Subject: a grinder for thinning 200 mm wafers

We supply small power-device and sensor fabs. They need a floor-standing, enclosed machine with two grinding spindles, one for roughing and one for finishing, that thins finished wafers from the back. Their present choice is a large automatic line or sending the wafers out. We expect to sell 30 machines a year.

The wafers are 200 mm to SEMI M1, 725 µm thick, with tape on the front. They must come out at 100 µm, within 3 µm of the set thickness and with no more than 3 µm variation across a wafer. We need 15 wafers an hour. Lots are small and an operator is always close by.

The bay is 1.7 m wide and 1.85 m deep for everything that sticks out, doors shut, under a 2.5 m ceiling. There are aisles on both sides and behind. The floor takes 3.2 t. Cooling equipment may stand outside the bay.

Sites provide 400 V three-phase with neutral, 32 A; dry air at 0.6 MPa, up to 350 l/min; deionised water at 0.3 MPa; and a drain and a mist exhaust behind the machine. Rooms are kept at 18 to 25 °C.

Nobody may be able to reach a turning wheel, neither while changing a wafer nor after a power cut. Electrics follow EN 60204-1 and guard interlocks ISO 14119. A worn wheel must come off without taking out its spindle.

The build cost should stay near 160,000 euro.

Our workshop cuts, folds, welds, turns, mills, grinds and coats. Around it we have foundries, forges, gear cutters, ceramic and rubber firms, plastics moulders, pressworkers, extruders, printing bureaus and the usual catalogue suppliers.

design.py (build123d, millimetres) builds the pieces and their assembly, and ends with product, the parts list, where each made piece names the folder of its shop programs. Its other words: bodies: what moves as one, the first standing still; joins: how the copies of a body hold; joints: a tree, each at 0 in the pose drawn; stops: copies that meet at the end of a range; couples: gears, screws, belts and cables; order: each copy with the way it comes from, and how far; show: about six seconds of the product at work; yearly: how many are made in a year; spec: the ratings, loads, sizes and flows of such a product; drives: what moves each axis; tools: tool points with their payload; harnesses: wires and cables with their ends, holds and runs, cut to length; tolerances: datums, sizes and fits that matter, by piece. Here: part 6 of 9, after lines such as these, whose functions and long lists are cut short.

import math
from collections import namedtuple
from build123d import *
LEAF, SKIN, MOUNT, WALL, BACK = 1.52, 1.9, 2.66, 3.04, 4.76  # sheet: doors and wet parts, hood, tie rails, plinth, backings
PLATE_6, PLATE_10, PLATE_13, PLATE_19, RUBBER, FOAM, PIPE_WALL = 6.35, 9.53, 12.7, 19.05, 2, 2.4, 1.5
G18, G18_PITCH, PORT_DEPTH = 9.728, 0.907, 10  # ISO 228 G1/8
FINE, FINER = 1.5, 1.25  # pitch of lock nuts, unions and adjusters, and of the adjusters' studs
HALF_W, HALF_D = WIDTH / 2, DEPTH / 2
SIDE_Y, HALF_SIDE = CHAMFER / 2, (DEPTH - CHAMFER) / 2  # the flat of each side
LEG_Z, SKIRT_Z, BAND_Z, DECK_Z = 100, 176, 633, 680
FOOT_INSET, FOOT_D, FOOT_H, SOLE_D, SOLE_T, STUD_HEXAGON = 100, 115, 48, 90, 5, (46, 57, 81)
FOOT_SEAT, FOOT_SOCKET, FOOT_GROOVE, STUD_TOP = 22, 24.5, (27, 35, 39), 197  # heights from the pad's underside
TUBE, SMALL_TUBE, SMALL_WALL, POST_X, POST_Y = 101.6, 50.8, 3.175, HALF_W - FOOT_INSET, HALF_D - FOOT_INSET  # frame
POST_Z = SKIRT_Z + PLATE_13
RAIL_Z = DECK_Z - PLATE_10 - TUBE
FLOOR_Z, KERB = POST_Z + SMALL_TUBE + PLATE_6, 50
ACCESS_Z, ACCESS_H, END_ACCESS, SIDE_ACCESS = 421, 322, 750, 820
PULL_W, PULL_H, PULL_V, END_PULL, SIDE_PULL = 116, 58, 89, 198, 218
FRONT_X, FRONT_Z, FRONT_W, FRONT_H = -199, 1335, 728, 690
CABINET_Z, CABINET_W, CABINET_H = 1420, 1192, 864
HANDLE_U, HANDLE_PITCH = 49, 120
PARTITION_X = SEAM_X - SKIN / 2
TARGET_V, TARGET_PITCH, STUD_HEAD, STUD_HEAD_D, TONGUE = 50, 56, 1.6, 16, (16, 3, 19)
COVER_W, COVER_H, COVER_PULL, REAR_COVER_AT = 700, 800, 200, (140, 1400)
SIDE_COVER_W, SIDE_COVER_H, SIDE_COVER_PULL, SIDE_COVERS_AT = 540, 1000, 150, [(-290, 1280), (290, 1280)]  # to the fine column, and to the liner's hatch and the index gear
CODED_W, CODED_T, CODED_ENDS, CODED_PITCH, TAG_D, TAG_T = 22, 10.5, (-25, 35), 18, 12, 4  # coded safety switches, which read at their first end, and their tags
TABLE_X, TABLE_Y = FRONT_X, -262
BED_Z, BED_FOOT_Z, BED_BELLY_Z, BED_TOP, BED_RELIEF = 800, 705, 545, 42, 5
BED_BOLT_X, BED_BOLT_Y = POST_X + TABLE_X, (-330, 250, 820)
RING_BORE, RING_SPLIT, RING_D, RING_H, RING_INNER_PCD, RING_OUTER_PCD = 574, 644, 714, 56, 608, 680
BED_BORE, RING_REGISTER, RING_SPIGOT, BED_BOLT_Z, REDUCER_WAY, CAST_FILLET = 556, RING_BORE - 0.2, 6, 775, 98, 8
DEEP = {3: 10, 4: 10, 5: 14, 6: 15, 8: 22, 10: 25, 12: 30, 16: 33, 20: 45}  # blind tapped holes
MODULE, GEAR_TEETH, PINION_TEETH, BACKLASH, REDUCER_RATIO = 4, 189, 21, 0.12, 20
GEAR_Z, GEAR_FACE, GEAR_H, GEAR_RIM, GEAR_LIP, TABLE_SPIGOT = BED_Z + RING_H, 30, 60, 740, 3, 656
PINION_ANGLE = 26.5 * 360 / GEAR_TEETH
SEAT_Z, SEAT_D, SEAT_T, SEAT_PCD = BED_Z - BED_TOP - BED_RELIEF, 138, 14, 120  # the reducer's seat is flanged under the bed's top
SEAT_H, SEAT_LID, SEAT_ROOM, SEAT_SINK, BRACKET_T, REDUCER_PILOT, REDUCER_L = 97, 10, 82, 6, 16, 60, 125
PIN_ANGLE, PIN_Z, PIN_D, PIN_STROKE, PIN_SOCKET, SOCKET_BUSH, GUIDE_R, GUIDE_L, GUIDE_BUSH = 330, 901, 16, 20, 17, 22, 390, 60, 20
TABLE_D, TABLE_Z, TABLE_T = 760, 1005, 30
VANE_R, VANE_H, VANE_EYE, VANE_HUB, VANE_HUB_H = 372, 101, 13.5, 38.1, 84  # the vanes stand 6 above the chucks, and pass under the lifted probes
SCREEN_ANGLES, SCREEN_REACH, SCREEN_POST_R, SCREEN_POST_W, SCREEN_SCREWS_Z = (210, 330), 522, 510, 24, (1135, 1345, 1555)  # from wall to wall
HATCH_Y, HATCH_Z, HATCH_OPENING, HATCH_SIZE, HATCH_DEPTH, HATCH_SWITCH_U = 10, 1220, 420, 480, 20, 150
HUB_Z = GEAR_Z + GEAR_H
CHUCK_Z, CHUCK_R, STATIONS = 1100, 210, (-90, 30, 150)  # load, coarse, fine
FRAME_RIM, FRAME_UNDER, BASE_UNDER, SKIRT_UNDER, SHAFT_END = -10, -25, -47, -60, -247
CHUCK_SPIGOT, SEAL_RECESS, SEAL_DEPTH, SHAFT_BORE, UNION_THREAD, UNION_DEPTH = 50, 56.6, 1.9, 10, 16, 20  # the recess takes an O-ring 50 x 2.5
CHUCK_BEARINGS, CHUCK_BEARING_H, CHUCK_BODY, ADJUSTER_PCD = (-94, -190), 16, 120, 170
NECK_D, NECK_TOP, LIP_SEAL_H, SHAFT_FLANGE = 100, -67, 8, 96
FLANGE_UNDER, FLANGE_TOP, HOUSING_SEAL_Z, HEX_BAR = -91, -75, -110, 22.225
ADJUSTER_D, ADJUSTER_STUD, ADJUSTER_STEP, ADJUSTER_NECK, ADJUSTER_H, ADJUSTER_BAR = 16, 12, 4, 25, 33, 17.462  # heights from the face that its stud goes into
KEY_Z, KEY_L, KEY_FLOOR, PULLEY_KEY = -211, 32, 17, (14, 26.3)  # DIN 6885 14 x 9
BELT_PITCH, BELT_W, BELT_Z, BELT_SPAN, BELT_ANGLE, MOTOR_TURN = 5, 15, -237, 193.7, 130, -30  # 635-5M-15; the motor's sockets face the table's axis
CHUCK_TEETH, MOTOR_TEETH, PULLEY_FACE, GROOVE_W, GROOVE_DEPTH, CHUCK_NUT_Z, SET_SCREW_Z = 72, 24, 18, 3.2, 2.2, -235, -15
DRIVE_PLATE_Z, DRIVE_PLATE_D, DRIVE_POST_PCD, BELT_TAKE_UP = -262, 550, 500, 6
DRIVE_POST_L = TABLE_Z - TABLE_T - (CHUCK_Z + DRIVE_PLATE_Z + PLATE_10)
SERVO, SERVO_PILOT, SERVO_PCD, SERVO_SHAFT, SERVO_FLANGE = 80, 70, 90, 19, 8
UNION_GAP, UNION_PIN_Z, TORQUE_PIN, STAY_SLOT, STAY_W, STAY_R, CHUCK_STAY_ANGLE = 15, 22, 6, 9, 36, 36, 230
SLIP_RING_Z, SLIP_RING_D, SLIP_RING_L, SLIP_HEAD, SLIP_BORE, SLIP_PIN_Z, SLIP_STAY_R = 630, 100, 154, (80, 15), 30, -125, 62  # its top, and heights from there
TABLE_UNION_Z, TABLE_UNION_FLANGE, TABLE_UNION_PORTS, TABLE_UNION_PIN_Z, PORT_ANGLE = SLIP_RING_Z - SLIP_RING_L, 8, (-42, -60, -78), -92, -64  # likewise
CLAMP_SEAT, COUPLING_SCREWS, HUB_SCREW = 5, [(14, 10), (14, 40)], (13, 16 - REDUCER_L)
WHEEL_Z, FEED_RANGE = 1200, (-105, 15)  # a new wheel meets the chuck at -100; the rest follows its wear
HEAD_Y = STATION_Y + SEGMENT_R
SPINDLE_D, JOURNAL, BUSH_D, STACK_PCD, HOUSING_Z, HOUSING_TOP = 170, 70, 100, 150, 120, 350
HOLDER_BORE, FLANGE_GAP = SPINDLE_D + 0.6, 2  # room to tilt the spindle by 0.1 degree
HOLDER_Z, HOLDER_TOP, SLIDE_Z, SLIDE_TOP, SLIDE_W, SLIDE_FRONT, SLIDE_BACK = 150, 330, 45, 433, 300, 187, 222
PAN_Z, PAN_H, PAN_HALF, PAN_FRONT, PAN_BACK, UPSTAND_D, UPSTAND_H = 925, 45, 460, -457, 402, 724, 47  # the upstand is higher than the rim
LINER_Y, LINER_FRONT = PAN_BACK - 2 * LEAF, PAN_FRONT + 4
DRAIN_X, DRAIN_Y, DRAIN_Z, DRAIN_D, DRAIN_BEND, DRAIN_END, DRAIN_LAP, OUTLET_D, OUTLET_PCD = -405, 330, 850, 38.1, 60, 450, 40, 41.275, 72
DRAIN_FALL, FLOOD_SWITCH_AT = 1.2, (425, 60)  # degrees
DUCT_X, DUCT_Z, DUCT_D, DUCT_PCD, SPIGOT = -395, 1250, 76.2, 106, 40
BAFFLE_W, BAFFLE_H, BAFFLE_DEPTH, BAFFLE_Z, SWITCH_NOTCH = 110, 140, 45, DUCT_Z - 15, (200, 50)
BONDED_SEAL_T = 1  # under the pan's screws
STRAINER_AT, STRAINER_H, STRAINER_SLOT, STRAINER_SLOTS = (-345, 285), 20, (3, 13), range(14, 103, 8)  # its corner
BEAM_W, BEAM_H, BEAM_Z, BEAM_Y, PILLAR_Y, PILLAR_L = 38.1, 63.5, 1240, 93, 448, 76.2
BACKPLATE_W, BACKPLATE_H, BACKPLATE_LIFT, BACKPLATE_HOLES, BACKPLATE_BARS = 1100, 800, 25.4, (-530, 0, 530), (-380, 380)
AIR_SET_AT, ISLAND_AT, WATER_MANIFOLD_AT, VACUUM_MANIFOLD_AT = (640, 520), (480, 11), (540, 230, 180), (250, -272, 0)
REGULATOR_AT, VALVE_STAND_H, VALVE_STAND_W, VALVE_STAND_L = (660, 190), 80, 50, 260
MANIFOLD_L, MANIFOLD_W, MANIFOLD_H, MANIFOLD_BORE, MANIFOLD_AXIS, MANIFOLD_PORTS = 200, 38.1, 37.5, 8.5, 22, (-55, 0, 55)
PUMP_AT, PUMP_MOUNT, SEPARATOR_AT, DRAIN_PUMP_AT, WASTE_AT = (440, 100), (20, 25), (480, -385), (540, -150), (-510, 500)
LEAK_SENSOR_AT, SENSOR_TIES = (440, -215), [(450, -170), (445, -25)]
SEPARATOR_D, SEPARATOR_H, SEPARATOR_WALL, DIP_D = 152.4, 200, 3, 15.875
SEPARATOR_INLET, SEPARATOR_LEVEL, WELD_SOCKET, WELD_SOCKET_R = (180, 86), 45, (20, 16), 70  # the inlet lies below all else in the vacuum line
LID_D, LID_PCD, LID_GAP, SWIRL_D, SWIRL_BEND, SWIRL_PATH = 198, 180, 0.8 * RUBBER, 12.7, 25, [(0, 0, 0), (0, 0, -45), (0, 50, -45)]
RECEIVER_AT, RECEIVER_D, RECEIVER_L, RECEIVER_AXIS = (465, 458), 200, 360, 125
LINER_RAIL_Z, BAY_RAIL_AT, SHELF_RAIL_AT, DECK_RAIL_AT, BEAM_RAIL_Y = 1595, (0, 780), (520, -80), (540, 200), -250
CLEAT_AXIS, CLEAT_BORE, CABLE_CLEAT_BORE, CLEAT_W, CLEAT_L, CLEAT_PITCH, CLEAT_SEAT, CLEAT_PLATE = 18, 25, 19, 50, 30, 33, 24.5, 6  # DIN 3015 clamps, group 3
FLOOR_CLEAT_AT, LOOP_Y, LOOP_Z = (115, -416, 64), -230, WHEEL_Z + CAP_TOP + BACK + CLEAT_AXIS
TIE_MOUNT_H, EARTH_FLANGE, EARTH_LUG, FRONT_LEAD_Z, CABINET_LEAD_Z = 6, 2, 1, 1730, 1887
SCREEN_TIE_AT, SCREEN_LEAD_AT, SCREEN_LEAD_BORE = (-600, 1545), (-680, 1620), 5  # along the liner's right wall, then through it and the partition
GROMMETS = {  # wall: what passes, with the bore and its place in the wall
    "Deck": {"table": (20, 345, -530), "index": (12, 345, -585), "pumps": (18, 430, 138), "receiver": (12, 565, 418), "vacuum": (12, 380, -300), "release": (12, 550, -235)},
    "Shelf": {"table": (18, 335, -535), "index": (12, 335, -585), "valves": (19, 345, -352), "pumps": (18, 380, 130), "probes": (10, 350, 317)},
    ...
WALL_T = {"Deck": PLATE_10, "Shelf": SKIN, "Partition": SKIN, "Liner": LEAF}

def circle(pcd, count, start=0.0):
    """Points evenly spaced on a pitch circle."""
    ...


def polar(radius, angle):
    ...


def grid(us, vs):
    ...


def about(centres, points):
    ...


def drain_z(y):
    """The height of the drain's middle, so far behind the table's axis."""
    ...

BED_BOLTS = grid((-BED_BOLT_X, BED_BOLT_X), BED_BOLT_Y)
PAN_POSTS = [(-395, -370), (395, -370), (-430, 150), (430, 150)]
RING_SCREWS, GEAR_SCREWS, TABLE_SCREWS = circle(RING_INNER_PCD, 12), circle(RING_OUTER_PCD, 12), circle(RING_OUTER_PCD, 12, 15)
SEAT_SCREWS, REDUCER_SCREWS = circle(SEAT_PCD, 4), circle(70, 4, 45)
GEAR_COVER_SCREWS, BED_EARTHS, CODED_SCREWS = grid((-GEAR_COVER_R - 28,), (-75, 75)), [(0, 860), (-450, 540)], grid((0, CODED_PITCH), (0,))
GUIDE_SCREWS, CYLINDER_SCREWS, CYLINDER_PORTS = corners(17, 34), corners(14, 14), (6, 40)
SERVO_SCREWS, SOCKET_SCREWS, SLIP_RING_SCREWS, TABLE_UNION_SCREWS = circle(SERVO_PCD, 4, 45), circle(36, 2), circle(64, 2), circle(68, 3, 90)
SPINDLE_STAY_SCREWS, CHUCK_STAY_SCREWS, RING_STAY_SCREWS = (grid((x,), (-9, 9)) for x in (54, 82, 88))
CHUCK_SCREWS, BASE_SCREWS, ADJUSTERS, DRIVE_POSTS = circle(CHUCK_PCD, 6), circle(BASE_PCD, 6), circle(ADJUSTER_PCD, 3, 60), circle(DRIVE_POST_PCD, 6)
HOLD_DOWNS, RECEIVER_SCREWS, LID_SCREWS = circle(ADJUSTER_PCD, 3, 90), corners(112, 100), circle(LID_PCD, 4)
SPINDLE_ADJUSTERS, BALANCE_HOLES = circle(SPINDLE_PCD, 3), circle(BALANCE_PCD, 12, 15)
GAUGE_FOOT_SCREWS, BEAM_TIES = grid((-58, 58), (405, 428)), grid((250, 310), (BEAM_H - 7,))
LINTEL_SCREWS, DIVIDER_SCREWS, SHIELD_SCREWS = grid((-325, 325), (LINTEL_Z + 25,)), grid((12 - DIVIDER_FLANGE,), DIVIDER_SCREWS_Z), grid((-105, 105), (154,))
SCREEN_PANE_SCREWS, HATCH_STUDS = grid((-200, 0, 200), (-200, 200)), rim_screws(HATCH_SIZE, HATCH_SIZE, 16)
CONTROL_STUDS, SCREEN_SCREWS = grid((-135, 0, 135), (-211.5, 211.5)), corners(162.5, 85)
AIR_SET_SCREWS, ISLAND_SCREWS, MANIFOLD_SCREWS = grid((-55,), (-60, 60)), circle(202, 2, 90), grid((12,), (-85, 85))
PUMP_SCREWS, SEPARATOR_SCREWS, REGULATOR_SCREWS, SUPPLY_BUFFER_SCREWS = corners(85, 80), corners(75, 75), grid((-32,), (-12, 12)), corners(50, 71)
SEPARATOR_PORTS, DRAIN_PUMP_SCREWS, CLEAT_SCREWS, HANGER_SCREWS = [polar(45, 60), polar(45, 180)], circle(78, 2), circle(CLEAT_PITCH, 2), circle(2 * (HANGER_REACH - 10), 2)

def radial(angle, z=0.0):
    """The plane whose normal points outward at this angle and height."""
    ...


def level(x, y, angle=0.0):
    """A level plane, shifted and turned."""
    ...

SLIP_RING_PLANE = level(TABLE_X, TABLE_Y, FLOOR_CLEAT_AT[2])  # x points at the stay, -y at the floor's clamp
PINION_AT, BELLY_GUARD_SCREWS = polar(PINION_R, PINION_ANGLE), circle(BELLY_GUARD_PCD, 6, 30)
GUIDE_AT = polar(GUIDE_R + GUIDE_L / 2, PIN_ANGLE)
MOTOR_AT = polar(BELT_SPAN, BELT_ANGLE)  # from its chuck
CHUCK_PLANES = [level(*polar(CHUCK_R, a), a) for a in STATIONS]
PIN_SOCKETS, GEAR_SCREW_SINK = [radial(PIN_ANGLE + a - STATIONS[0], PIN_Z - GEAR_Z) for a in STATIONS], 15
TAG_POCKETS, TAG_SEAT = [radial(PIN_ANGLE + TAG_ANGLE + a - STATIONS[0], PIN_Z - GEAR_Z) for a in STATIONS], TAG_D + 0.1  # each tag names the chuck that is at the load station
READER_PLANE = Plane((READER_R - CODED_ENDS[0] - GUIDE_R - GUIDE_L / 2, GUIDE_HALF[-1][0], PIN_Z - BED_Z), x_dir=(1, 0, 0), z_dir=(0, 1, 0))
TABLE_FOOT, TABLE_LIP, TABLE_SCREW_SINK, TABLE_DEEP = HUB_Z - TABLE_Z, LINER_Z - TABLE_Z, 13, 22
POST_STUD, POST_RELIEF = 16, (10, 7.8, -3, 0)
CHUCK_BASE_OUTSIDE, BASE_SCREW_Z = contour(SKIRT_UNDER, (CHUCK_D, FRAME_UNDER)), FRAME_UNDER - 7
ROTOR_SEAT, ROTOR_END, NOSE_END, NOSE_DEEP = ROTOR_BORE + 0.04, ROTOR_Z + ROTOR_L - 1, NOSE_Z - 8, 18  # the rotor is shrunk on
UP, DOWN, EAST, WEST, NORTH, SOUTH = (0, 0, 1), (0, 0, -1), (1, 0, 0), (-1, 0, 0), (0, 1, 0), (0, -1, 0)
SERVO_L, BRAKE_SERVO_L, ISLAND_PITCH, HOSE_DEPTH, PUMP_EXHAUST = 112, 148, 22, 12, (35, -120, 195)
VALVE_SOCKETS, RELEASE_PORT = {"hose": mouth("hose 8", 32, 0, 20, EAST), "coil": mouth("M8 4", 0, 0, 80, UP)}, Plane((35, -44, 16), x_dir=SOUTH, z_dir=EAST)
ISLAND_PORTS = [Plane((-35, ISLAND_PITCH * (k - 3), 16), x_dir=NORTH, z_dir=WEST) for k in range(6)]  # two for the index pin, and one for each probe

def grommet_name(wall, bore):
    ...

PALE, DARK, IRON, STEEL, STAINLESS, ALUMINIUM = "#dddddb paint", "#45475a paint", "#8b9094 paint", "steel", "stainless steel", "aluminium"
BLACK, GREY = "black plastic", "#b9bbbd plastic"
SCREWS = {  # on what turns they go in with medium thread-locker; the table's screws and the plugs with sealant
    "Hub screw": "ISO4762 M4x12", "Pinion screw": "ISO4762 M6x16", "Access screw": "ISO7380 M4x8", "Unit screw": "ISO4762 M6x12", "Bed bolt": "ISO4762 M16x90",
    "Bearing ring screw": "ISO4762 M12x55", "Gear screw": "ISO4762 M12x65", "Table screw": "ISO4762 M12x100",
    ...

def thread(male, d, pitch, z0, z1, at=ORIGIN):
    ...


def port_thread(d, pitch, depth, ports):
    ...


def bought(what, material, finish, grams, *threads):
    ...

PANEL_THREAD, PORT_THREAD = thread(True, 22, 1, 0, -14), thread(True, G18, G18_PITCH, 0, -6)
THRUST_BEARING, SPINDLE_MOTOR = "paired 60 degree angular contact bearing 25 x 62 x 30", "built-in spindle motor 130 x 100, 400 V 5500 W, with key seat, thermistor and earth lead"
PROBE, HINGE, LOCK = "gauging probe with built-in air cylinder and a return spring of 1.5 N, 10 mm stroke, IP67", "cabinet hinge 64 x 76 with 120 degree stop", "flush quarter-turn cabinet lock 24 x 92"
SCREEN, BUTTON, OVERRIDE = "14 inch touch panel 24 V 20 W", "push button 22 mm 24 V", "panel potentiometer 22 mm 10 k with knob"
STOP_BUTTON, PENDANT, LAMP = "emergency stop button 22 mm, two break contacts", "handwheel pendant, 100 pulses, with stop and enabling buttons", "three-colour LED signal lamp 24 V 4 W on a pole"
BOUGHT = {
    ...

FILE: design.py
    "Limit switch": bought("flat inductive proximity switch 24 V with terminal chamber", "PBT-GF30", BLACK, 20),
    "Spindle stator": bought(SPINDLE_MOTOR, STEEL, "copper", 7200), "Spindle rotor": bought(SPINDLE_MOTOR, STEEL, STEEL, 2300),
    "Spindle socket": bought("angled M23 power receptacle with sealed flange, 8 pins, the earth pin bonded to its shell, 630 V 28 A", "zinc", "chrome", 120),
    "Coarse segments": bought("set of 24 vitrified diamond segments, grit 325", "ceramic SiC", "#4b5046 plastic", 48),
    "Fine segments": bought("set of 24 resin-bonded diamond segments, grit 2000", "ceramic SiC", "#a8683c plastic", 48),
    "Probe body": bought(PROBE, STAINLESS, STAINLESS, 110), "Probe plunger": bought(PROBE, STAINLESS, STAINLESS, 10),
    "Wafer": {**bought("silicon wafer 200 x 0.725", "crystal silicon", "#6d7482 plastic", 53), "prop": True},
    "Hinge post leaf": bought(HINGE, "zinc", "#2b2b2e paint", 110), "Hinge door leaf": bought(HINGE, "zinc", "#2b2b2e paint", 85),
    "Door handle": bought("bow handle, 120 between screws", "PA6-GF30", "#242426 plastic", 85, thread(False, 6, 1, 0, 14, circle(HANDLE_PITCH, 2, 90))),
    "Plinth pull": bought("snap-in recessed pull 116 x 58 for 3 mm sheet", "ABS", "#2f2f31 plastic", 45),
    "Hood pull": bought("snap-in recessed pull 116 x 58 for 2 mm sheet", "ABS", "#2f2f31 plastic", 45),
    "Lock body": bought(LOCK, "PA6-GF30", GREY, 50), "Lock cam": bought(LOCK, STEEL, "chrome", 50),
    "Door switch": bought("coded safety switch with 500 N holding magnet 24 V 6 W", "PA6-GF30", "#c9a21a plastic", 380),
    "Switch target": bought("coded armature plate for a safety switch", STEEL, "zinc steel", 200),
    "Coded switch": bought("transponder safety switch that tells three tags apart, two channels, IP69K, 24 V 1 W", "PBT-GF30", "#c9a21a plastic", 25),
    "Coded tag": bought("coded tag 12 x 4 for a transponder safety switch, for flush fitting in metal", "PBT-GF30", "#c9a21a plastic", 0.8),
    "Guard lock": bought("safety switch with spring-applied guard locking 1000 N and auxiliary release, 24 V 6 W", "PA6-GF30", "#c9a21a plastic", 300),
    "Lock tongue": bought("coded tongue for a guard locking switch", STAINLESS, STAINLESS, 200),
    "Intake fan": bought("filter fan 120 x 38, blowing in, 24 V 6 W", "PBT-GF30", BLACK, 260), "Exhaust fan": bought("filter fan 120 x 38, blowing out, 24 V 6 W", "PBT-GF30", BLACK, 260),
    "Screen case": bought(SCREEN, ALUMINIUM, "#25282d paint", 2100, thread(False, 3, 0.5, 0, 5, SCREEN_SCREWS)), "Screen glass": bought(SCREEN, "glass", "#888886 plastic", 220),
    "Button bezel": bought(BUTTON, "zinc", "chrome", 45, PANEL_THREAD), "Green button": bought(BUTTON, "PC", "#3f6436 plastic", 5),
    "Red button": bought(BUTTON, "PC", "#7d222a plastic", 5), "Black button": bought(BUTTON, "PC", BLACK, 5),
    "Override base": bought(OVERRIDE, "PC", "#8e1420 plastic", 40, PANEL_THREAD), "Override knob": bought(OVERRIDE, "PC", BLACK, 15),
    "Data socket": bought("USB panel socket 22 mm with flap", "PC", "#8b8b8b plastic", 40, PANEL_THREAD),
    "Stop collar": bought(STOP_BUTTON, "PC", "#d6ad1c plastic", 65, PANEL_THREAD), "Stop button": bought(STOP_BUTTON, "PC", "#d92b32 plastic", 18),
    "Pendant case": bought(PENDANT, "ABS", "#28282b plastic", 420), "Pendant face": bought(PENDANT, "PC", "white plastic", 5),
    "Pendant stop": bought(PENDANT, "PC", "#d92b32 plastic", 15), "Pendant knob": bought(PENDANT, "ABS", BLACK, 2), "Handwheel": bought(PENDANT, ALUMINIUM, ALUMINIUM, 110),
    "Lamp stand": bought(LAMP, "ABS", "#e6e6e8 plastic", 260, PANEL_THREAD), "Lamp lens": bought(LAMP, "PC", "#94701a plastic", 50), "Lamp cap": bought(LAMP, "ABS", "#8886a0 plastic", 25),
    "Isolator": bought("lockable rotary isolator 400 V 40 A, centre fixing", "PA6 V0", "#d92b32 plastic", 200, PANEL_THREAD),
    "Isolator block": bought("four-pole contact block 400 V 40 A for the isolator", "PA6 V0", GREY, 260),
    "Duct lid": bought("lid for wiring duct 40 x 1000", "PVC", GREY, 105), "Tie mount": bought("self-adhesive cable tie mount 25 x 25", "PA6", GREY, 1.4),
    "Earth stud": bought("flanged earthing weld stud M6 x 12", "stainless steel 304", STAINLESS, 5.8, thread(True, 6, 1, EARTH_FLANGE, EARTH_FLANGE + 12)), "Earth nut": {"bought": "ISO4032 M6"},
    "Earth bolt": bought("screw-in earthing stud M8 to M6 x 12", "brass", "brass", 12, thread(True, 8, 1.25, 0, -12), thread(True, 6, 1, EARTH_FLANGE, EARTH_FLANGE + 12)),
    "Mains gland": bought("cable gland M32 x 1.5", "PA6", GREY, 35, thread(True, 32, 1.5, 0, -12)),
    "Bulkhead union": bought("push-in bulkhead union for 10 mm hose", STAINLESS, STAINLESS, 80, PANEL_THREAD),
    "Coolant union": bought("push-in bulkhead union for 8 mm hose", STAINLESS, STAINLESS, 85, PANEL_THREAD),
    "Branch busbar": bought("insulated three-phase comb busbar 400 V 63 A, 9 pins, with a feed terminal 25 mm2", "PA6 V0", GREY, 110),
    "Auxiliary busbar": bought("insulated three-phase comb busbar 400 V 63 A, 6 pins, with two feed terminals 25 mm2", "PA6 V0", GREY, 120),
    "Inverter": bought("spindle inverter 400 V 5500 W with mains filter, braking resistor, heat sink, fan, safe stop, braking on mains loss, safe torque off and standstill monitor", "PC-ABS V0", "#3a3d42 plastic", 3400),
    "Servo drive": bought("servo drive 230 V 750 W with quick stop and safe torque off", "PC-ABS V0", "#3a3d42 plastic", 1400),
    "Supply buffer": bought("capacitor buffer module 24 V 15 A, 6 kJ, with mains-fail contact", ALUMINIUM, ALUMINIUM, 1200),
    "Din rail": bought("top-hat rail 35 x 7.5 x 1000", STEEL, "zinc steel", 350), "Wire duct": bought("slotted wiring duct 40 x 60 x 1000", "PVC", GREY, 390),
    "Short din rail": bought("top-hat rail 35 x 7.5 x 760", STEEL, "zinc steel", 265),
    "Air set": bought("air filter, mist separator and regulator with gauge, pressure switch and non-return valve, 1 MPa", ALUMINIUM, ALUMINIUM, 1500),
    "Air receiver": bought("air receiver 10 l, 1.1 MPa, with drain cock", STEEL, "#2f5d9b paint", 6200),
    "Valve island": bought("valve island: a 5/2 valve, four 3/2 valves in a pressure zone of their own, and a 3/2 valve with a 50 kPa regulator, 24 V 1 W each", ALUMINIUM, ALUMINIUM, 1300,
                           port_thread(G18, G18_PITCH, PORT_DEPTH, [RELEASE_PORT]), port_thread(5, 0.8, 6, ISLAND_PORTS[2:])),
    "Vacuum valve": bought("3/2 diaphragm solenoid valve for vacuum and dirty water, with a sealed vacuum switch 24 V 5 W", STAINLESS, "blackened steel", 260, thread(True, G18, G18_PITCH, 0, -7)),
    "Water valve": bought("2/2 water solenoid valve with flow switch 24 V 5 W", STAINLESS, STAINLESS, 280, thread(True, G18, G18_PITCH, 0, -7)),
    "Vacuum pump": bought("dry vane vacuum pump 8 m3/h, 400 V 370 W", ALUMINIUM, "#5a6470 paint", 12000, thread(False, G18, G18_PITCH, 195, 195 - PORT_DEPTH, [PUMP_EXHAUST[:2]])),
}

PLANNED_THREADS = {
    "Chuck shaft": thread(True, 40, 1.5, SHAFT_END, CHUCK_NUT_Z + 1),
    "Spindle shaft": thread(True, 45, 1.5, ROTOR_END + 3, ROTOR_END + 15),
    "Tilt adjuster": thread(True, 10, FINER, -ADJUSTER_STUD, ADJUSTER_STEP - 2) + thread(True, ADJUSTER_D, FINE, ADJUSTER_STEP, ADJUSTER_NECK - 3),
    "Chuck housing": thread(False, ADJUSTER_D, FINE, FLANGE_TOP, FLANGE_UNDER, ADJUSTERS),
    "Spindle housing": thread(False, ADJUSTER_D, FINE, HOUSING_TOP, HOLDER_TOP + FLANGE_GAP, SPINDLE_ADJUSTERS),
    "Slide": thread(False, 10, FINER, HOLDER_TOP, HOLDER_TOP - DEEP[10], SPINDLE_ADJUSTERS),
    "Drive post": thread(True, 10, 1.5, 0, -POST_STUD),
    "Index table": thread(False, 10, 1.5, -TABLE_T, TABLE_DEEP - TABLE_T, DRIVE_POSTS)
    + thread(False, 10, FINER, 0, -TABLE_DEEP, [tuple(chuck.from_local_coords(at))[:2] for chuck in CHUCK_PLANES for at in ADJUSTERS]),
    "Pan post": thread(True, 10, 1.5, 0, -POST_STUD),
    "Bed": thread(False, 10, 1.5, BED_Z, BED_Z - DEEP[10], PAN_POSTS),
}

# ================================================================ layout, in the order of assembly
UPRIGHT, FLIP, BEHIND = Rot(90, 0, 0), Rot(180, 0, 0), Rot(0, 180, 0)
EDGES = [Pos(0, y, 0) * Rot(0, 0, 90 * k) * Pos(0, -half, 0) for k, (y, half) in enumerate(((0, HALF_D), (SIDE_Y, HALF_W)) * 2)]
FRONT, RIGHT, REAR, LEFT = (edge * UPRIGHT for edge in EDGES)
TABLE = Pos(TABLE_X, TABLE_Y, 0)
CABINET_WALL = Pos(PARTITION_X - HALF_W, 0, 0) * RIGHT
BACKPLATE = CABINET_WALL * Pos(0, CABINET_Z, SKIN + BACKPLATE_LIFT + BACK)
FRONT_OPENING, CABINET_OPENING = FRONT * Pos(FRONT_X, FRONT_Z, 0), RIGHT * Pos(0, CABINET_Z, 0)
ACCESSES = [(wall * Pos(0, ACCESS_Z, 0), *kind) for wall, kind in zip((FRONT, RIGHT, REAR, LEFT), (("End", END_ACCESS, END_PULL), ("Side", SIDE_ACCESS, SIDE_PULL)) * 2)]
REAR_COVER, SIDE_COVERS = REAR * Pos(*REAR_COVER_AT, 0), [LEFT * Pos(*at, 0) for at in SIDE_COVERS_AT]
HATCH = TABLE * Location(Plane((LEAF - PAN_HALF, HATCH_Y, HATCH_Z), x_dir=SOUTH, z_dir=WEST))
HEADS, CABINET_DOORS = {"coarse": 1, "fine": -1}, {"front cabinet door": -1, "rear cabinet door": 1}
PLACES, BODIES, JOINS, JOINTS, STOPS, COUPLES, DRIVES, ORDER = {}, {"frame": []}, [], [], [], [], [], []
FITTED, HARNESSES = {}, []  # FITTED: fittings and holders by what they serve


def lift(z):
    return Pos(0, 0, z)


def spots(frame, points, z=0.0, turn=Location()):
    return [frame * Pos(u, v, z) * turn for u, v in points]


def outward(angle, z, radius):
    return Location(radial(angle, z).offset(radius))


def facing(origin, out, along):
    """The place whose z points out and whose x points along."""
    return Location(Plane(origin, x_dir=along, z_dir=out))


def heading(place, own=UP):
    """A direction of a placed piece, in the product's frame."""
    return tuple(round(v, 5) + 0.0 for v in (place * Pos(*own)).position - place.position)


def point(place):
    return [round(v, 3) for v in place.position]


def copy_of(name, place, body="frame"):
    PLACES.setdefault(name, []).append(place)
    copy = f"{name}-{len(PLACES[name])}"
    BODIES.setdefault(body, []).append(copy)
    return copy


def join(kind, copies, others):
    """Joins each of the copies to each of the others."""
    listed = lambda names: [names] if isinstance(names, str) else names
    JOINS.extend([a, b, kind] for a in listed(copies) for b in listed(others))


def joint(name, kind, on, place, own=UP, **more):
    JOINTS.append({"name": name, "type": kind, "on": on, "moves": name, "at": point(place), "axis": heading(place, own), **more})


class Bench:
    """A list of assembly steps: the machine itself, or a group that is built aside."""

    def __init__(self, name=None, body="frame"):
        self.name, self.body, self.steps = name, body, [] if name else ORDER

    def fit(self, name, places, travel, own=UP, way=None, body=None, then=(), **joins):
        """Puts copies in from their own direction own, or from the product's direction way; then: further moves outward. Other words name joins."""
        single, batches, copies = isinstance(places, Location), {}, []
        for place in [places] if single else places:
            copies.append(copy_of(name, place, body or self.body))
            batches.setdefault(way or heading(place, own), []).append(copies[-1])
        for side, batch in batches.items():
            self.put(batch, side, travel, then)
        for kind, others in joins.items():
            join(kind, copies, others)
        return copies[0] if single else copies

    def screws(self, name, places, body=None, then=()):
        return self.fit(name, places, int(SCREWS[name].split("x")[1]) + 10, body=body, then=then)

    def unit(self, way, travel, *parts):
        """Puts the parts of one bought unit in together; each is (name, place) or (name, place, body)."""
        copies = [copy_of(*(*part, self.body)[:3]) for part in parts]
        self.put(copies, way, travel)
        return copies

    def mount(self, group, way, travel, then=()):
        ORDER.append({"group": group.name, "steps": group.steps})
        self.put(["@" + group.name], way, travel, then)

    def put(self, copies, way, travel, then=()):
        self.steps.append({"put": [*copies], **({"path": [[travel * v for v in way], *then]} if then else {"from": way, "travel": travel})})


MACHINE = Bench()


def elbow(bench, serves, port, toward, name="Hose elbow"):
    FITTED[serves] = bench.fit(name, facing(port.position, heading(port), toward), 30)


def hose_clamp(bench, serves, place, then=(), name="Hose clamp"):
    FITTED[serves] = bench.fit(name, place, 40, then=then)
    bench.fit("Clamp screw", spots(place, CLEAT_SCREWS, CLEAT_SEAT), 60, then=then)


def tie_mounts(bench, serves, on, out, *places, then=()):
    """Each place is a point and the way of the cable there."""
    FITTED[serves] = bench.fit("Tie mount", [facing(at, out, along) for at, along in places], 40, then=then, glue=on)


def earth_stud(bench, serves, on, at, out, toward):
    FITTED[serves] = bench.fit("Earth stud", facing(at, out, toward), 40, weld=on)


def earth_nut(bench, serves, then=()):
    bench.fit("Earth nut", place_of(serves) * lift(EARTH_FLANGE + EARTH_LUG), 100, then=then)


def place_of(copy):
    name, _, number = FITTED.get(copy, copy).rpartition("-")
    return PLACES[name][int(number) - 1]


def grommets(bench, wall, face):
    """face: of the wall's sheet, which lies on its +z side."""
    for passes, (bore, u, v) in GROMMETS[wall].items():
        FITTED[f"{passes} in {wall.lower()}"] = bench.fit(grommet_name(wall, bore), face * Pos(u, v, WALL_T[wall] / 2), 30, snap=wall + "-1")


def lay_plinth():
    frame = Bench("plinth")
    legs = [Rot(0, 0, 90 * k) * Pos(-a, -b, 0) for k, (a, b) in enumerate(((HALF_W, HALF_D), (HALF_D, HALF_W)) * 2)]
    signs = (-1, -1), (1, -1), (1, 1), (-1, 1)
    caps = [frame.fit(end + " leg cap", leg * lift(SKIRT_Z), 50) for end, leg in zip(("Front", "Front", "Rear", "Rear"), legs)]
    posts = [frame.fit("Plinth post", Pos(sx * POST_X, sy * POST_Y, (POST_Z + RAIL_Z) / 2), 50, weld=cap) for (sx, sy), cap in zip(signs, caps)]
    along_x, low, high, inset = Rot(0, 90, 0), POST_Z + SMALL_TUBE / 2, RAIL_Z + TUBE / 2, (TUBE - SMALL_TUBE) / 2
    sides, ends = {-1: [posts[0], posts[3]], 1: posts[1:3]}, {-1: posts[:2], 1: posts[2:]}
    floor_rails = [frame.fit("Floor rail", Pos(s * (POST_X - inset), 0, low) * UPRIGHT, 450, way=UP, weld=pair) for s, pair in sides.items()]
    joists = [frame.fit("Floor joist", Pos(0, s * (POST_Y - inset), low) * along_x, 450, way=UP, weld=pair) for s, pair in ends.items()]
    joists += frame.fit("Floor joist", [Pos(0, y, low) * along_x for y in (-260, 260)], 450, way=UP, weld=floor_rails)
    floor = frame.fit("Plinth floor", lift(FLOOR_Z), 400, weld=floor_rails + joists + posts)
    frame.fit("Valve stand", lift(FLOOR_Z + VALVE_STAND_H) * Location(level(*VACUUM_MANIFOLD_AT)), 400, weld=floor)
    rails = [frame.fit("Side rail", Pos(s * POST_X, 0, high) * UPRIGHT, 50, way=UP, weld=pair) for s, pair in sides.items()]
    cross = frame.fit("End rail", [Pos(0, s * POST_Y, high) * along_x for s in ends], 150, way=UP, weld=rails)
    beam = frame.fit("Bed beam", Pos(TABLE_X + BED_BOLT_X, 0, high) * UPRIGHT, 150, way=UP, weld=cross)
    deck = frame.fit("Deck", lift(DECK_Z), 50, weld=rails + cross + [beam])
    frame.fit("Bed pad", spots(TABLE, BED_BOLTS, DECK_Z), 50, weld=deck)
    FITTED["beam rail"] = frame.fit("Plinth tie rail", facing((TABLE_X + BED_BOLT_X, BEAM_RAIL_Y, RAIL_Z), DOWN, NORTH), 100, then=[(600, 0, 0)], weld=beam)
    FITTED["deck rail"] = frame.fit("Plinth tie rail", facing((*DECK_RAIL_AT, DECK_Z - PLATE_10), DOWN, NORTH), 200, then=[(300, 0, 0)], weld=deck)
    earth_stud(frame, "deck earth", deck, (390, 620, DECK_Z), UP, WEST)
    earth_stud(frame, "rear deck earth", deck, (-90, 680, DECK_Z), UP, WEST)
    behind_skin, plates = WALL + PLATE_10 / 2, []
    for leg, cap in zip(legs, caps):
        pocket = frame.fit("Pocket wall", leg * lift(LEG_Z + PLATE_19), 50, DOWN, weld=cap)
        plates.append(frame.fit("Foot plate", leg * lift(LEG_Z), 50, DOWN, weld=pocket))
        roots = Pos(0, behind_skin, 0), Pos(behind_skin, 0, 0) * Rot(0, 0, 90)
        frame.fit("Leg gusset", [leg * root * UPRIGHT for root in roots], 100, way=DOWN, weld=[cap, pocket])
    walls = []
    for k, (name, face) in enumerate((("Front", FRONT), ("Side", RIGHT), ("Rear", REAR), ("Side", LEFT * lift(-WALL) * BEHIND))):
        side, (access, kind, *_) = Bench(f"plinth wall {k + 1}"), ACCESSES[k]
        walls.append(side.fit(f"Plinth {name.lower()} wall", face, 50, weld=[caps[k], caps[k - 3], plates[k], plates[k - 3]]))
        side.fit(f"{kind} backing", access * lift(-WALL), 100, DOWN, weld=walls[k])
        frame.mount(side, heading(access), 150)
        frame.fit(f"{name} band", face, 150, way=heading(access), weld=[deck, walls[k]])
    for k in range(4):
        join("weld", walls[k], walls[k - 1])
    MACHINE.mount(frame, UP, 100)
    feet = [leg * Pos(FOOT_INSET, FOOT_INSET, 0) for leg in legs]  # each stud runs in its foot plate and is locked against the leg cap
    MACHINE.fit("Foot washer", [foot * lift(SKIRT_Z - 4) for foot in feet], 150, (0, -1, 0))
    MACHINE.fit("Foot nut", [foot * lift(SKIRT_Z - 4) * BEHIND for foot in feet], 150, (0, -1, 0))
    studs = MACHINE.fit("Levelling stud", [foot * lift(SOLE_T) for foot in feet], STUD_TOP, DOWN)
    for foot, stud in zip(feet, studs):
        MACHINE.fit("Foot sole", foot, 20, DOWN, glue=MACHINE.fit("Foot pad", foot * lift(SOLE_T), 60, DOWN, snap=stud))
    grommets(MACHINE, "Deck", lift(DECK_Z - PLATE_10))
    (FITTED["waste outlet"],), = panel_devices(MACHINE, REAR, [WASTE_AT], "Bulkhead union", t=WALL)


def valve_bank(medium, name, at, ports):
    bank, inlet = Bench(medium.lower() + " valves"), at * outward(270, MANIFOLD_AXIS, MANIFOLD_L / 2)
    bank.fit(name, at, 50)
    bank.fit(medium + " valve", [facing(port.position, UP, way) for port, way in zip(spots(at, grid((0,), ports), MANIFOLD_H), (WEST, WEST, WEST, SOUTH))], 30)
    if medium == "Water":
        FITTED["water manifold"] = bank.fit("Hose fitting", inlet, 30)
    else:
        elbow(bank, "vacuum manifold", inlet, EAST, "Suction elbow")
    way_out = [] if medium == "Water" else [(0, -700, 0)]  # by the plinth's front panel
    MACHINE.mount(bank, UP, 60, way_out)
    MACHINE.fit("Manifold screw", spots(at, MANIFOLD_SCREWS, MANIFOLD_H), 140, then=way_out)


def lay_pump_room():
    floor, tank, cover = lift(FLOOR_Z), Bench("separator"), Bench("separator lid")
    at = floor * Pos(*SEPARATOR_AT, 0)
    rim = at * lift(BACK + SEPARATOR_H)
    under, (dip, outlet), inlet = rim * lift(LID_GAP), SEPARATOR_PORTS, at * lift(BACK) * outward(*SEPARATOR_INLET, WELD_SOCKET_R)
    shell = tank.fit("Separator shell", at * lift(BACK), 50)
    socket = tank.fit("Weld socket", inlet, 50, weld=shell)
    tank.fit("Swirl tube", inlet * Rot(0, 0, -90), 200, way=UP, weld=socket)
    tank.fit("Separator base", at, 50, DOWN, weld=shell)
    tank.fit("Separator flange", rim, 50, weld=shell)
    FITTED["separator inlet"] = tank.fit("Hose fitting", inlet * lift(WELD_SOCKET[1]), 30)
    tank.fit("Separator gasket", rim, 50)
    lid = cover.fit("Separator lid", under, 50)
    cover.fit("Dip tube", under * Pos(*dip, 0), 50, DOWN, weld=lid)
    cover.fit("Demister", under * Pos(*outlet, 0) * FLIP, 200)
    FITTED["dip tube"] = cover.fit("Hose fitting", under * Pos(*dip, PLATE_13), 30)
    FITTED["separator outlet"] = cover.fit("Check valve", under * Pos(*outlet, PLATE_13), 30)
    cover.fit("Level switch", under * lift(PLATE_13), 150)
    tank.mount(cover, UP, 250)
    tank.screws("Lid screw", spots(under, LID_SCREWS, PLATE_13))
    MACHINE.mount(tank, UP, 47, then=[(0, 160, 0), (400, 0, 0)])
    MACHINE.fit("Unit screw", spots(at, SEPARATOR_SCREWS, BACK), 270, then=[(0, 160, 0), (500, 0, 0)])
    MACHINE.fit("Air receiver", floor * Pos(*RECEIVER_AT, 0), 20, then=[(-650, 0, 0), (0, -100, 0), (0, 0, 600)])
    MACHINE.fit("Unit screw", spots(floor, about([RECEIVER_AT], RECEIVER_SCREWS), 4), 280, then=[(-650, 0, 0), (0, 0, 300)])
    pump = floor * Pos(*PUMP_AT, PUMP_MOUNT[1])
    MACHINE.fit("Pump mount", spots(floor, about([PUMP_AT], PUMP_SCREWS)), 60, then=[(500, 0, 0)])
    MACHINE.fit("Vacuum pump", pump, 35, then=[(500, 0, 0)])
    MACHINE.fit("Unit screw", spots(pump, PUMP_SCREWS, 4), 230, then=[(500, 0, 0)])
    MACHINE.fit("Silencer", pump * Pos(PUMP_EXHAUST), 30, then=[(500, 0, 0)])
    MACHINE.fit("Drain pump", floor * Pos(*DRAIN_PUMP_AT, 0), 60, then=[(400, 0, 0)])
    MACHINE.fit("Unit screw", spots(floor, about([DRAIN_PUMP_AT], DRAIN_PUMP_SCREWS), 4), 120, then=[(400, 0, 0)])
    hose_clamp(MACHINE, "floor clamp", floor * Location(level(*FLOOR_CLEAT_AT)), name="Cable clamp")
    valve_bank("Vacuum", "Manifold", place_of("Valve stand-1"), MANIFOLD_PORTS)
    MACHINE.fit("Ring stay", floor * SLIP_RING_PLANE.location, 450)
    MACHINE.screws("Unit screw", spots(floor * SLIP_RING_PLANE.location, RING_STAY_SCREWS, BACK))
    MACHINE.fit("Leak sensor", floor * Pos(*LEAK_SENSOR_AT, 0), 120, then=[(400, 0, 0)], glue="Plinth floor-1")
    tie_mounts(MACHINE, "sensors", "Deck-1", DOWN, *[((*at, DECK_Z - PLATE_10), NORTH) for at in SENSOR_TIES], then=[(0, 0, -100), (400, 0, 0)])


def servo(bench, name, place, shaft_body):
    """Bolts a servo motor on by its flange."""
    motor = bench.unit(heading(place), 60, (name, place), (name + " shaft", place, shaft_body))
    bench.screws("Flange screw", spots(place, SERVO_SCREWS, SERVO_FLANGE))
    return motor


def union(bench, place, shaft_body, toward):
    bench.unit(heading(place), 60, ("Union housing", place), ("Union rotor", place, shaft_body))
    elbow(bench, shaft_body + " union", place * lift(56), toward)


def coded_switch(bench, serves, place):
    FITTED[serves] = bench.fit("Coded switch", place, 40)
    bench.screws("Sensor screw", spots(place, CODED_SCREWS, CODED_T))


def lay_bed():
    bed, drive, top = Bench("bed"), Bench("index drive"), TABLE * lift(BED_Z)
    seat = TABLE * Pos(*PINION_AT, SEAT_Z) * Rot(0, 0, PINION_ANGLE + 180)
    face, mesh = seat * lift(SEAT_H - SEAT_LID), seat * lift(GEAR_Z - GEAR_LIP - SEAT_Z)
    bed.fit("Bed", TABLE, 300)
    drive.fit("Reducer seat", seat, 50)
    _, output, hub = drive.unit(DOWN, 160, ("Reducer", face), ("Reducer output", face, "pinion"), ("Reducer input", face, "index motor"))
    drive.screws("Unit screw", spots(seat, REDUCER_SCREWS, SEAT_H - SEAT_SINK))
    pinion = drive.fit("Pinion", mesh, 50, body="pinion", press=output)
    drive.fit("Pinion washer", mesh * lift(GEAR_FACE), 30, body="pinion")
    drive.screws("Pinion screw", mesh * lift(GEAR_FACE + 3), "pinion")
    motor = servo(drive, "Index motor", face * lift(-REDUCER_L) * FLIP, "index motor")
    drive.fit("Hub screw", face * UPRIGHT * Pos(*HUB_SCREW, CLAMP_SEAT), 70, body="index motor")
    join("clamp", hub, motor[1])
    bed.mount(drive, DOWN, 360)  # in service it is tipped over as it comes down, and leaves by a plinth panel
    bed.fit("Guide screw", spots(seat, SEAT_SCREWS, -SEAT_T, FLIP), 240)
    MACHINE.mount(bed, UP, 300)
    MACHINE.screws("Bed bolt", spots(TABLE, BED_BOLTS, BED_BOLT_Z))
    for serves, at, toward in zip(("bed earth", "bed's pan earth"), spots(top, BED_EARTHS), (NORTH, SOUTH)):
        FITTED[serves] = MACHINE.fit("Earth bolt", facing(at.position, UP, toward), 40)
    MACHINE.unit(UP, 100, ("Table bearing inner", top), ("Table bearing outer", top, "index"))
    MACHINE.screws("Bearing ring screw", spots(top, RING_SCREWS, 32))
    wheel = Bench("ring gear", "index")
    gear = wheel.fit("Ring gear", TABLE * lift(GEAR_Z), 100)
    wheel.fit("Socket bush", [TABLE * lift(GEAR_Z) * socket.offset(GEAR_RIM / 2 - PIN_SOCKET).location for socket in PIN_SOCKETS], 40, press=gear)
    wheel.fit("Coded tag", [TABLE * lift(GEAR_Z) * pocket.offset(GEAR_RIM / 2 - TAG_T).location for pocket in TAG_POCKETS], 40, glue=gear)
    MACHINE.mount(wheel, UP, 100)
    MACHINE.screws("Gear screw", spots(TABLE, GEAR_SCREWS, HUB_Z - GEAR_SCREW_SINK), "index")
    lock, guide = Bench("index lock"), top * Pos(*GUIDE_AT, 0) * Rot(0, 0, PIN_ANGLE)
    nose = guide * outward(0, PIN_Z - BED_Z, GUIDE_L / 2)
    cylinder = lock.unit(UP, 50, ("Pin cylinder", nose), ("Pin piston", nose, "index pin"))
    lock.fit("Index pin", nose, 30, DOWN, body="index pin")
    bushed = Bench("pin guide")
    block_copy = bushed.fit("Pin guide", guide, 50)
    bushed.fit("Guide bush", nose * lift(-GUIDE_L), 60, DOWN, press=block_copy)
    lock.mount(bushed, heading(nose, DOWN), 120)
    lock.screws("Cylinder screw", spots(nose, CYLINDER_SCREWS, 45))
    FITTED["pin out"], FITTED["pin in"] = lock.fit("Cylinder fitting", [nose * outward(0, z, 20) for z in CYLINDER_PORTS], 20)
    MACHINE.mount(lock, heading(nose), 250)
    MACHINE.screws("Bracket screw", spots(guide, GUIDE_SCREWS, 16))
    coded_switch(MACHINE, "station switch", guide * READER_PLANE.location)
    joint("index pin", "slide", "frame", nose, range=[0, PIN_STROKE])
    joint("index", "hinge", "frame", top * lift(RING_H / 2), after={"index pin": PIN_STROKE})  # and with heads and probes up, as drawn
    joint("pinion", "hinge", "frame", face)
    joint("index motor", "hinge", "frame", face * lift(-REDUCER_L))
    STOPS.extend({"joint": "index pin", "at": at, "between": cylinder} for at in (0, PIN_STROKE))
    COUPLES.append({"follows": "pinion", "drive": "index", "ratio": -GEAR_TEETH / PINION_TEETH, "between": [pinion, gear]})
    COUPLES.append({"follows": "index motor", "drive": "pinion", "ratio": REDUCER_RATIO, "between": [hub, output], "unit": True})
    DRIVES.append({"joint": "index", "by": motor, "rated": 385, "peak": 1000, "speed": 90, "brake": True})  # 2.39 N m x 180 x 0.9
    DRIVES.append({"joint": "index pin", "by": cylinder, "rated": 185, "peak": 245, "speed": 100, "brake": False})  # pulling and pushing at 0.5 MPa


SCREEN_LEGS = {side: TABLE * radial(angle - 90 * side).location for angle, side in zip(SCREEN_ANGLES, (-1, 1))}  # z points at the load station, and side times x away from the axis
HATCH_SWITCH = HATCH * Pos(HATCH_SWITCH_U, HATCH_SIZE / 2 + TAG_T + 3 + CODED_W / 2, 0)


def lay_pan():
    post = Bench("gauge pillar")
    foot = post.fit("Gauge foot", TABLE * lift(BED_Z), 50)
    post.fit("Gauge pillar", TABLE * Pos(0, PILLAR_Y, BEAM_Z), 50, weld=foot)
    MACHINE.mount(post, UP, 200)
    MACHINE.screws("Bracket screw", spots(TABLE, GAUGE_FOOT_SCREWS, BED_Z + PLATE_19))
    MACHINE.fit("Pan post", spots(TABLE, PAN_POSTS, BED_Z), 160)
    tub = Bench("wet chamber")
    pan = tub.fit("Pan", TABLE * Pos(0, (PAN_BACK + PAN_FRONT) / 2, PAN_Z) * BEHIND, 50, way=UP)
    tub.fit("Pan upstand", TABLE * lift(PAN_Z), 80, weld=pan)
    drain = tub.fit("Drain elbow", TABLE * Pos(DRAIN_X, DRAIN_Y, PAN_Z), 50, DOWN, weld=pan)
    for name in ("Gear guard", "Pinion guard"):
        tub.fit(name, TABLE * Rot(0, 0, PINION_ANGLE), 150, DOWN, weld=pan)
    liner = tub.fit("Liner", TABLE, 80, weld=pan)
    FITTED["liner rail"] = tub.fit("Liner tie rail", TABLE * facing((0, LINER_Y + LEAF, LINER_RAIL_Z), NORTH, UP), 50, weld=liner)
    tub.fit("Mist baffle", TABLE * Pos(DUCT_X, LINER_Y - BAFFLE_DEPTH, BAFFLE_Z) * UPRIGHT, 900, weld=liner)
    tub.fit("Screen post", [leg * lift(-PLATE_6 / 2) * Rot(0, 90 - 90 * side, 0) for side, leg in SCREEN_LEGS.items()], 1000, way=UP, weld=[pan, liner])
    tub.fit("Weld stud", spots(HATCH, HATCH_STUDS) + spots(HATCH_SWITCH, CODED_SCREWS), 30, weld=liner)
    earth_stud(tub, "pan earth", liner, (TABLE * Pos(-435, LINER_Y + LEAF, 1030)).position, NORTH, DOWN)
    tub.fit("Liner front", TABLE * Pos(0, LINER_FRONT, 0) * UPRIGHT, 40, way=UP, then=[(0, -100, 0)], weld=liner)
    half_stroke = LOOP_Z + sum(FEED_RANGE) / 2
    seats = [TABLE * facing((side * (PAN_HALF - 2 * LEAF - CLEAT_PLATE), HEAD_Y + LOOP_Y, half_stroke), (-side, 0, 0), UP) for side in HEADS.values()]
    tub.fit("Clamp plate", seats, 50, weld=liner)
    for head, seat in zip(HEADS, seats):  # plastics and rubber go in once the chamber is welded and passivated
        hose_clamp(tub, head + " liner clamp", seat, then=[(0, 0, 400)])
    grommets(tub, "Liner", TABLE * Pos(0, LINER_Y + LEAF, 0) * UPRIGHT)
    lead_way = facing((TABLE_X + PAN_HALF - 1.5 * LEAF, *SCREEN_LEAD_AT), EAST, NORTH)
    FITTED["screen in liner"] = tub.fit(grommet_name("Liner", SCREEN_LEAD_BORE), lead_way, 30, snap=liner)
    tie_mounts(tub, "screen lead", liner, WEST, ((TABLE_X + PAN_HALF - 2 * LEAF, *SCREEN_TIE_AT), SOUTH))
    tub.fit("Hatch gasket", HATCH, 40, glue=liner)
    FITTED["hatch switch"] = tub.fit("Coded switch", HATCH_SWITCH * lift(STUD_HEAD), 40)
    tub.fit("Stud nut", spots(HATCH_SWITCH, CODED_SCREWS, STUD_HEAD + CODED_T), 30)
    tie_mounts(tub, "hatch lead", liner, WEST, *[((HATCH * Pos(u, v, 0)).position, (0, -1, 1)) for u, v in ((290, 340), (400, 450))])
    joint_y = DRAIN_END - DRAIN_LAP
    tub.fit("Drain sleeve", TABLE * facing((DRAIN_X, joint_y, drain_z(joint_y)), (0, *polar(1, -DRAIN_FALL)), WEST), 80, clamp=[drain, "Drain pipe-1"])
    panel_devices(tub, TABLE * lift(PAN_Z + LEAF), [FLOOD_SWITCH_AT], "Flood switch", t=LEAF)
    tub.fit("Clinch nut", spots(TABLE * Pos(0, LINER_Y, 0) * UPRIGHT, LINTEL_SCREWS + DIVIDER_SCREWS, -LEAF, BEHIND), 20, press=liner)
    MACHINE.mount(tub, UP, 500)
    MACHINE.fit("Bonded seal", spots(TABLE, PAN_POSTS, PAN_Z + LEAF), 30)
    MACHINE.screws("Sheet screw", spots(TABLE, PAN_POSTS, PAN_Z + LEAF + BONDED_SEAL_T))
    MACHINE.fit("Drain strainer", TABLE * Pos(*STRAINER_AT, PAN_Z + LEAF), 150, then=[(100, -150, 0), (0, 0, 900)], rests=pan)
    for serves in ("rear deck earth", "bed earth", "bed's pan earth", "pan earth"):
        earth_nut(MACHINE, serves)

def lay_table():
    table, plate = Bench("table", "index"), TABLE * lift(CHUCK_Z + DRIVE_PLATE_Z)
    chucks = {f"chuck {k + 1}": TABLE * Location(plane) * lift(CHUCK_Z) for k, plane in enumerate(CHUCK_PLANES)}
    stay = lift(DRIVE_PLATE_Z) * Rot(0, 0, CHUCK_STAY_ANGLE) * FLIP
    table.fit("Index table", TABLE * lift(TABLE_Z), 50)
    for name, at in chucks.items():
        spindle, sealed = Bench(name + " spindle", "index"), Bench(name + " shaft", name)
        upper, lower = (at * lift(z) for z in CHUCK_BEARINGS)
        housing = spindle.fit("Chuck housing", at, 50)
        rings = spindle.unit(UP, 60, ("Chuck bearing outer", upper), ("Chuck bearing inner", upper, name))
        spindle.fit("Lip seal", at * lift(NECK_TOP - LIP_SEAL_H), 40, press=housing)
        shaft = sealed.fit("Chuck shaft", at, 50)
        sealed.fit("V ring", at * lift(NECK_TOP), 200, DOWN, press=shaft)
        sealed.fit("Labyrinth ring", at, 50, glue=shaft)
        spindle.mount(sealed, UP, 220)
        spindle.fit("Bearing spacer", at, 170, DOWN, body=name)
        rings += spindle.unit(DOWN, 100, ("Chuck bearing outer", lower), ("Chuck bearing inner", lower, name))
        join("press", rings[::2], housing)
        join("press", rings[1::2], shaft)
        spindle.fit("Pulley key", at * outward(0, KEY_Z, KEY_FLOOR), 100, body=name)
        spindle.fit("Chuck pulley", at * lift(BELT_Z), 80, DOWN, body=name)
        spindle.fit("Chuck nut", at * lift(CHUCK_NUT_Z) * FLIP, 30, body=name)
        spindle.fit("Housing seal", at * lift(HOUSING_SEAL_Z), 160, DOWN)
        table.mount(spindle, UP, 250)
        table.fit("Tilt adjuster", spots(at, ADJUSTERS, TABLE_Z - CHUCK_Z), 80)
        table.screws("Adjuster screw", spots(at, HOLD_DOWNS, FLANGE_TOP))
        table.fit("Belt", at * lift(BELT_Z) * Rot(0, 0, BELT_ANGLE), 50, DOWN)
        union(table, at * stay, name, heading(at, WEST))
    table.fit("Drive post", spots(plate, DRIVE_POSTS, PLATE_10 + DRIVE_POST_L, FLIP), 160)
    table.fit("Drive plate", plate, 120, DOWN)
    table.screws("Drive plate screw", spots(plate, DRIVE_POSTS, 0, FLIP))
    for k, (name, at) in enumerate(chucks.items(), 1):
        drive, flange, rotor = Bench(name + " drive", "index"), at * Pos(*MOTOR_AT, DRIVE_PLATE_Z) * FLIP, name + " motor"
        case = flange * Rot(0, 0, -MOTOR_TURN)
        motor = drive.unit(UP, 50, ("Chuck motor", case), ("Chuck motor shaft", flange, rotor))
        pulley = drive.fit("Motor pulley", at * Pos(*MOTOR_AT, BELT_Z), 50, body=rotor)
        drive.screws("Pulley set screw", at * Pos(*MOTOR_AT, BELT_Z) * outward(0, SET_SCREW_Z, 20.5), rotor)
        table.fit("Tension plate", case * lift(-PLATE_10 - PLATE_6), 300, way=heading(at * Rot(0, 0, 60), EAST))
        table.mount(drive, DOWN, 200)
        table.screws("Tension screw", spots(case, SERVO_SCREWS, SERVO_FLANGE))
        table.fit("Chuck stay", at * stay, 16, EAST, then=[(0, 0, -150)])
        table.screws("Stay screw", spots(at * stay, CHUCK_STAY_SCREWS, WALL))
        joint(name, "hinge", "index", at * lift(CHUCK_BEARINGS[0]))
        joint(rotor, "hinge", "index", flange, DOWN)
        COUPLES.append({"follows": rotor, "drive": name, "between": [pulley, f"Chuck pulley-{k}"], "belt": f"Belt-{k}"})
        DRIVES.append({"joint": name, "by": motor, "rated": 7, "peak": 20, "speed": 3600, "brake": False})  # 2.39 N m x 3
    hanger, top, foot, standing = Bench("hanger", "index"), TABLE * lift(SLIP_RING_Z), TABLE * lift(TABLE_UNION_Z), SLIP_RING_PLANE.location
    hanger.unit(UP, 50, ("Table union rotor", foot), ("Table union housing", standing * lift(TABLE_UNION_Z), "frame"))
    hanger.unit(UP, 50, ("Slip ring rotor", top), ("Slip ring stator", standing * lift(SLIP_RING_Z), "frame"))
    hanger.fit("Flange screw", spots(foot, TABLE_UNION_SCREWS, -TABLE_UNION_FLANGE, FLIP), 140)
    hanger.fit("Loop hanger", TABLE, 50)
    hanger.fit("Flange screw", spots(top, SLIP_RING_SCREWS, BACK), 250)
    table.mount(hanger, DOWN, 150)
    table.screws("Flange screw", spots(plate, HANGER_SCREWS, -BACK, FLIP))
    MACHINE.mount(table, UP, 1000)
    MACHINE.screws("Table screw", spots(TABLE, TABLE_SCREWS, TABLE_Z - TABLE_SCREW_SINK), "index")
    star, top = Bench("splash vanes", "index"), TABLE * lift(TABLE_Z)
    hub = star.fit("Vane hub", top, 50)
    star.fit("Splash vane", [top * Rot(0, 0, a + 60) * UPRIGHT for a in STATIONS], 50, EAST, weld=hub)
    MACHINE.mount(star, UP, 1000)
    MACHINE.screws("Vane screw", top * lift(VANE_HUB_H), "index")
    for name, at in chucks.items():
        MACHINE.fit("Face seal", at * lift(BASE_UNDER + SEAL_DEPTH / 2), 80, body=name)
        MACHINE.fit("Chuck base", at, 80, body=name)
        MACHINE.screws("Chuck screw", spots(at, BASE_SCREWS, BASE_SCREW_Z), name)
        MACHINE.fit("Face seal", at * lift(FRAME_UNDER - SEAL_DEPTH / 2), 80, body=name)
        frame = MACHINE.fit("Chuck frame", at, 80, body=name)
        porous = MACHINE.fit("Porous plate", at, 80, body=name, glue=frame)
        MACHINE.screws("Chuck screw", spots(at, CHUCK_SCREWS, -10), name)
        MACHINE.fit("Wafer", at, 80, body=name, rests=porous)
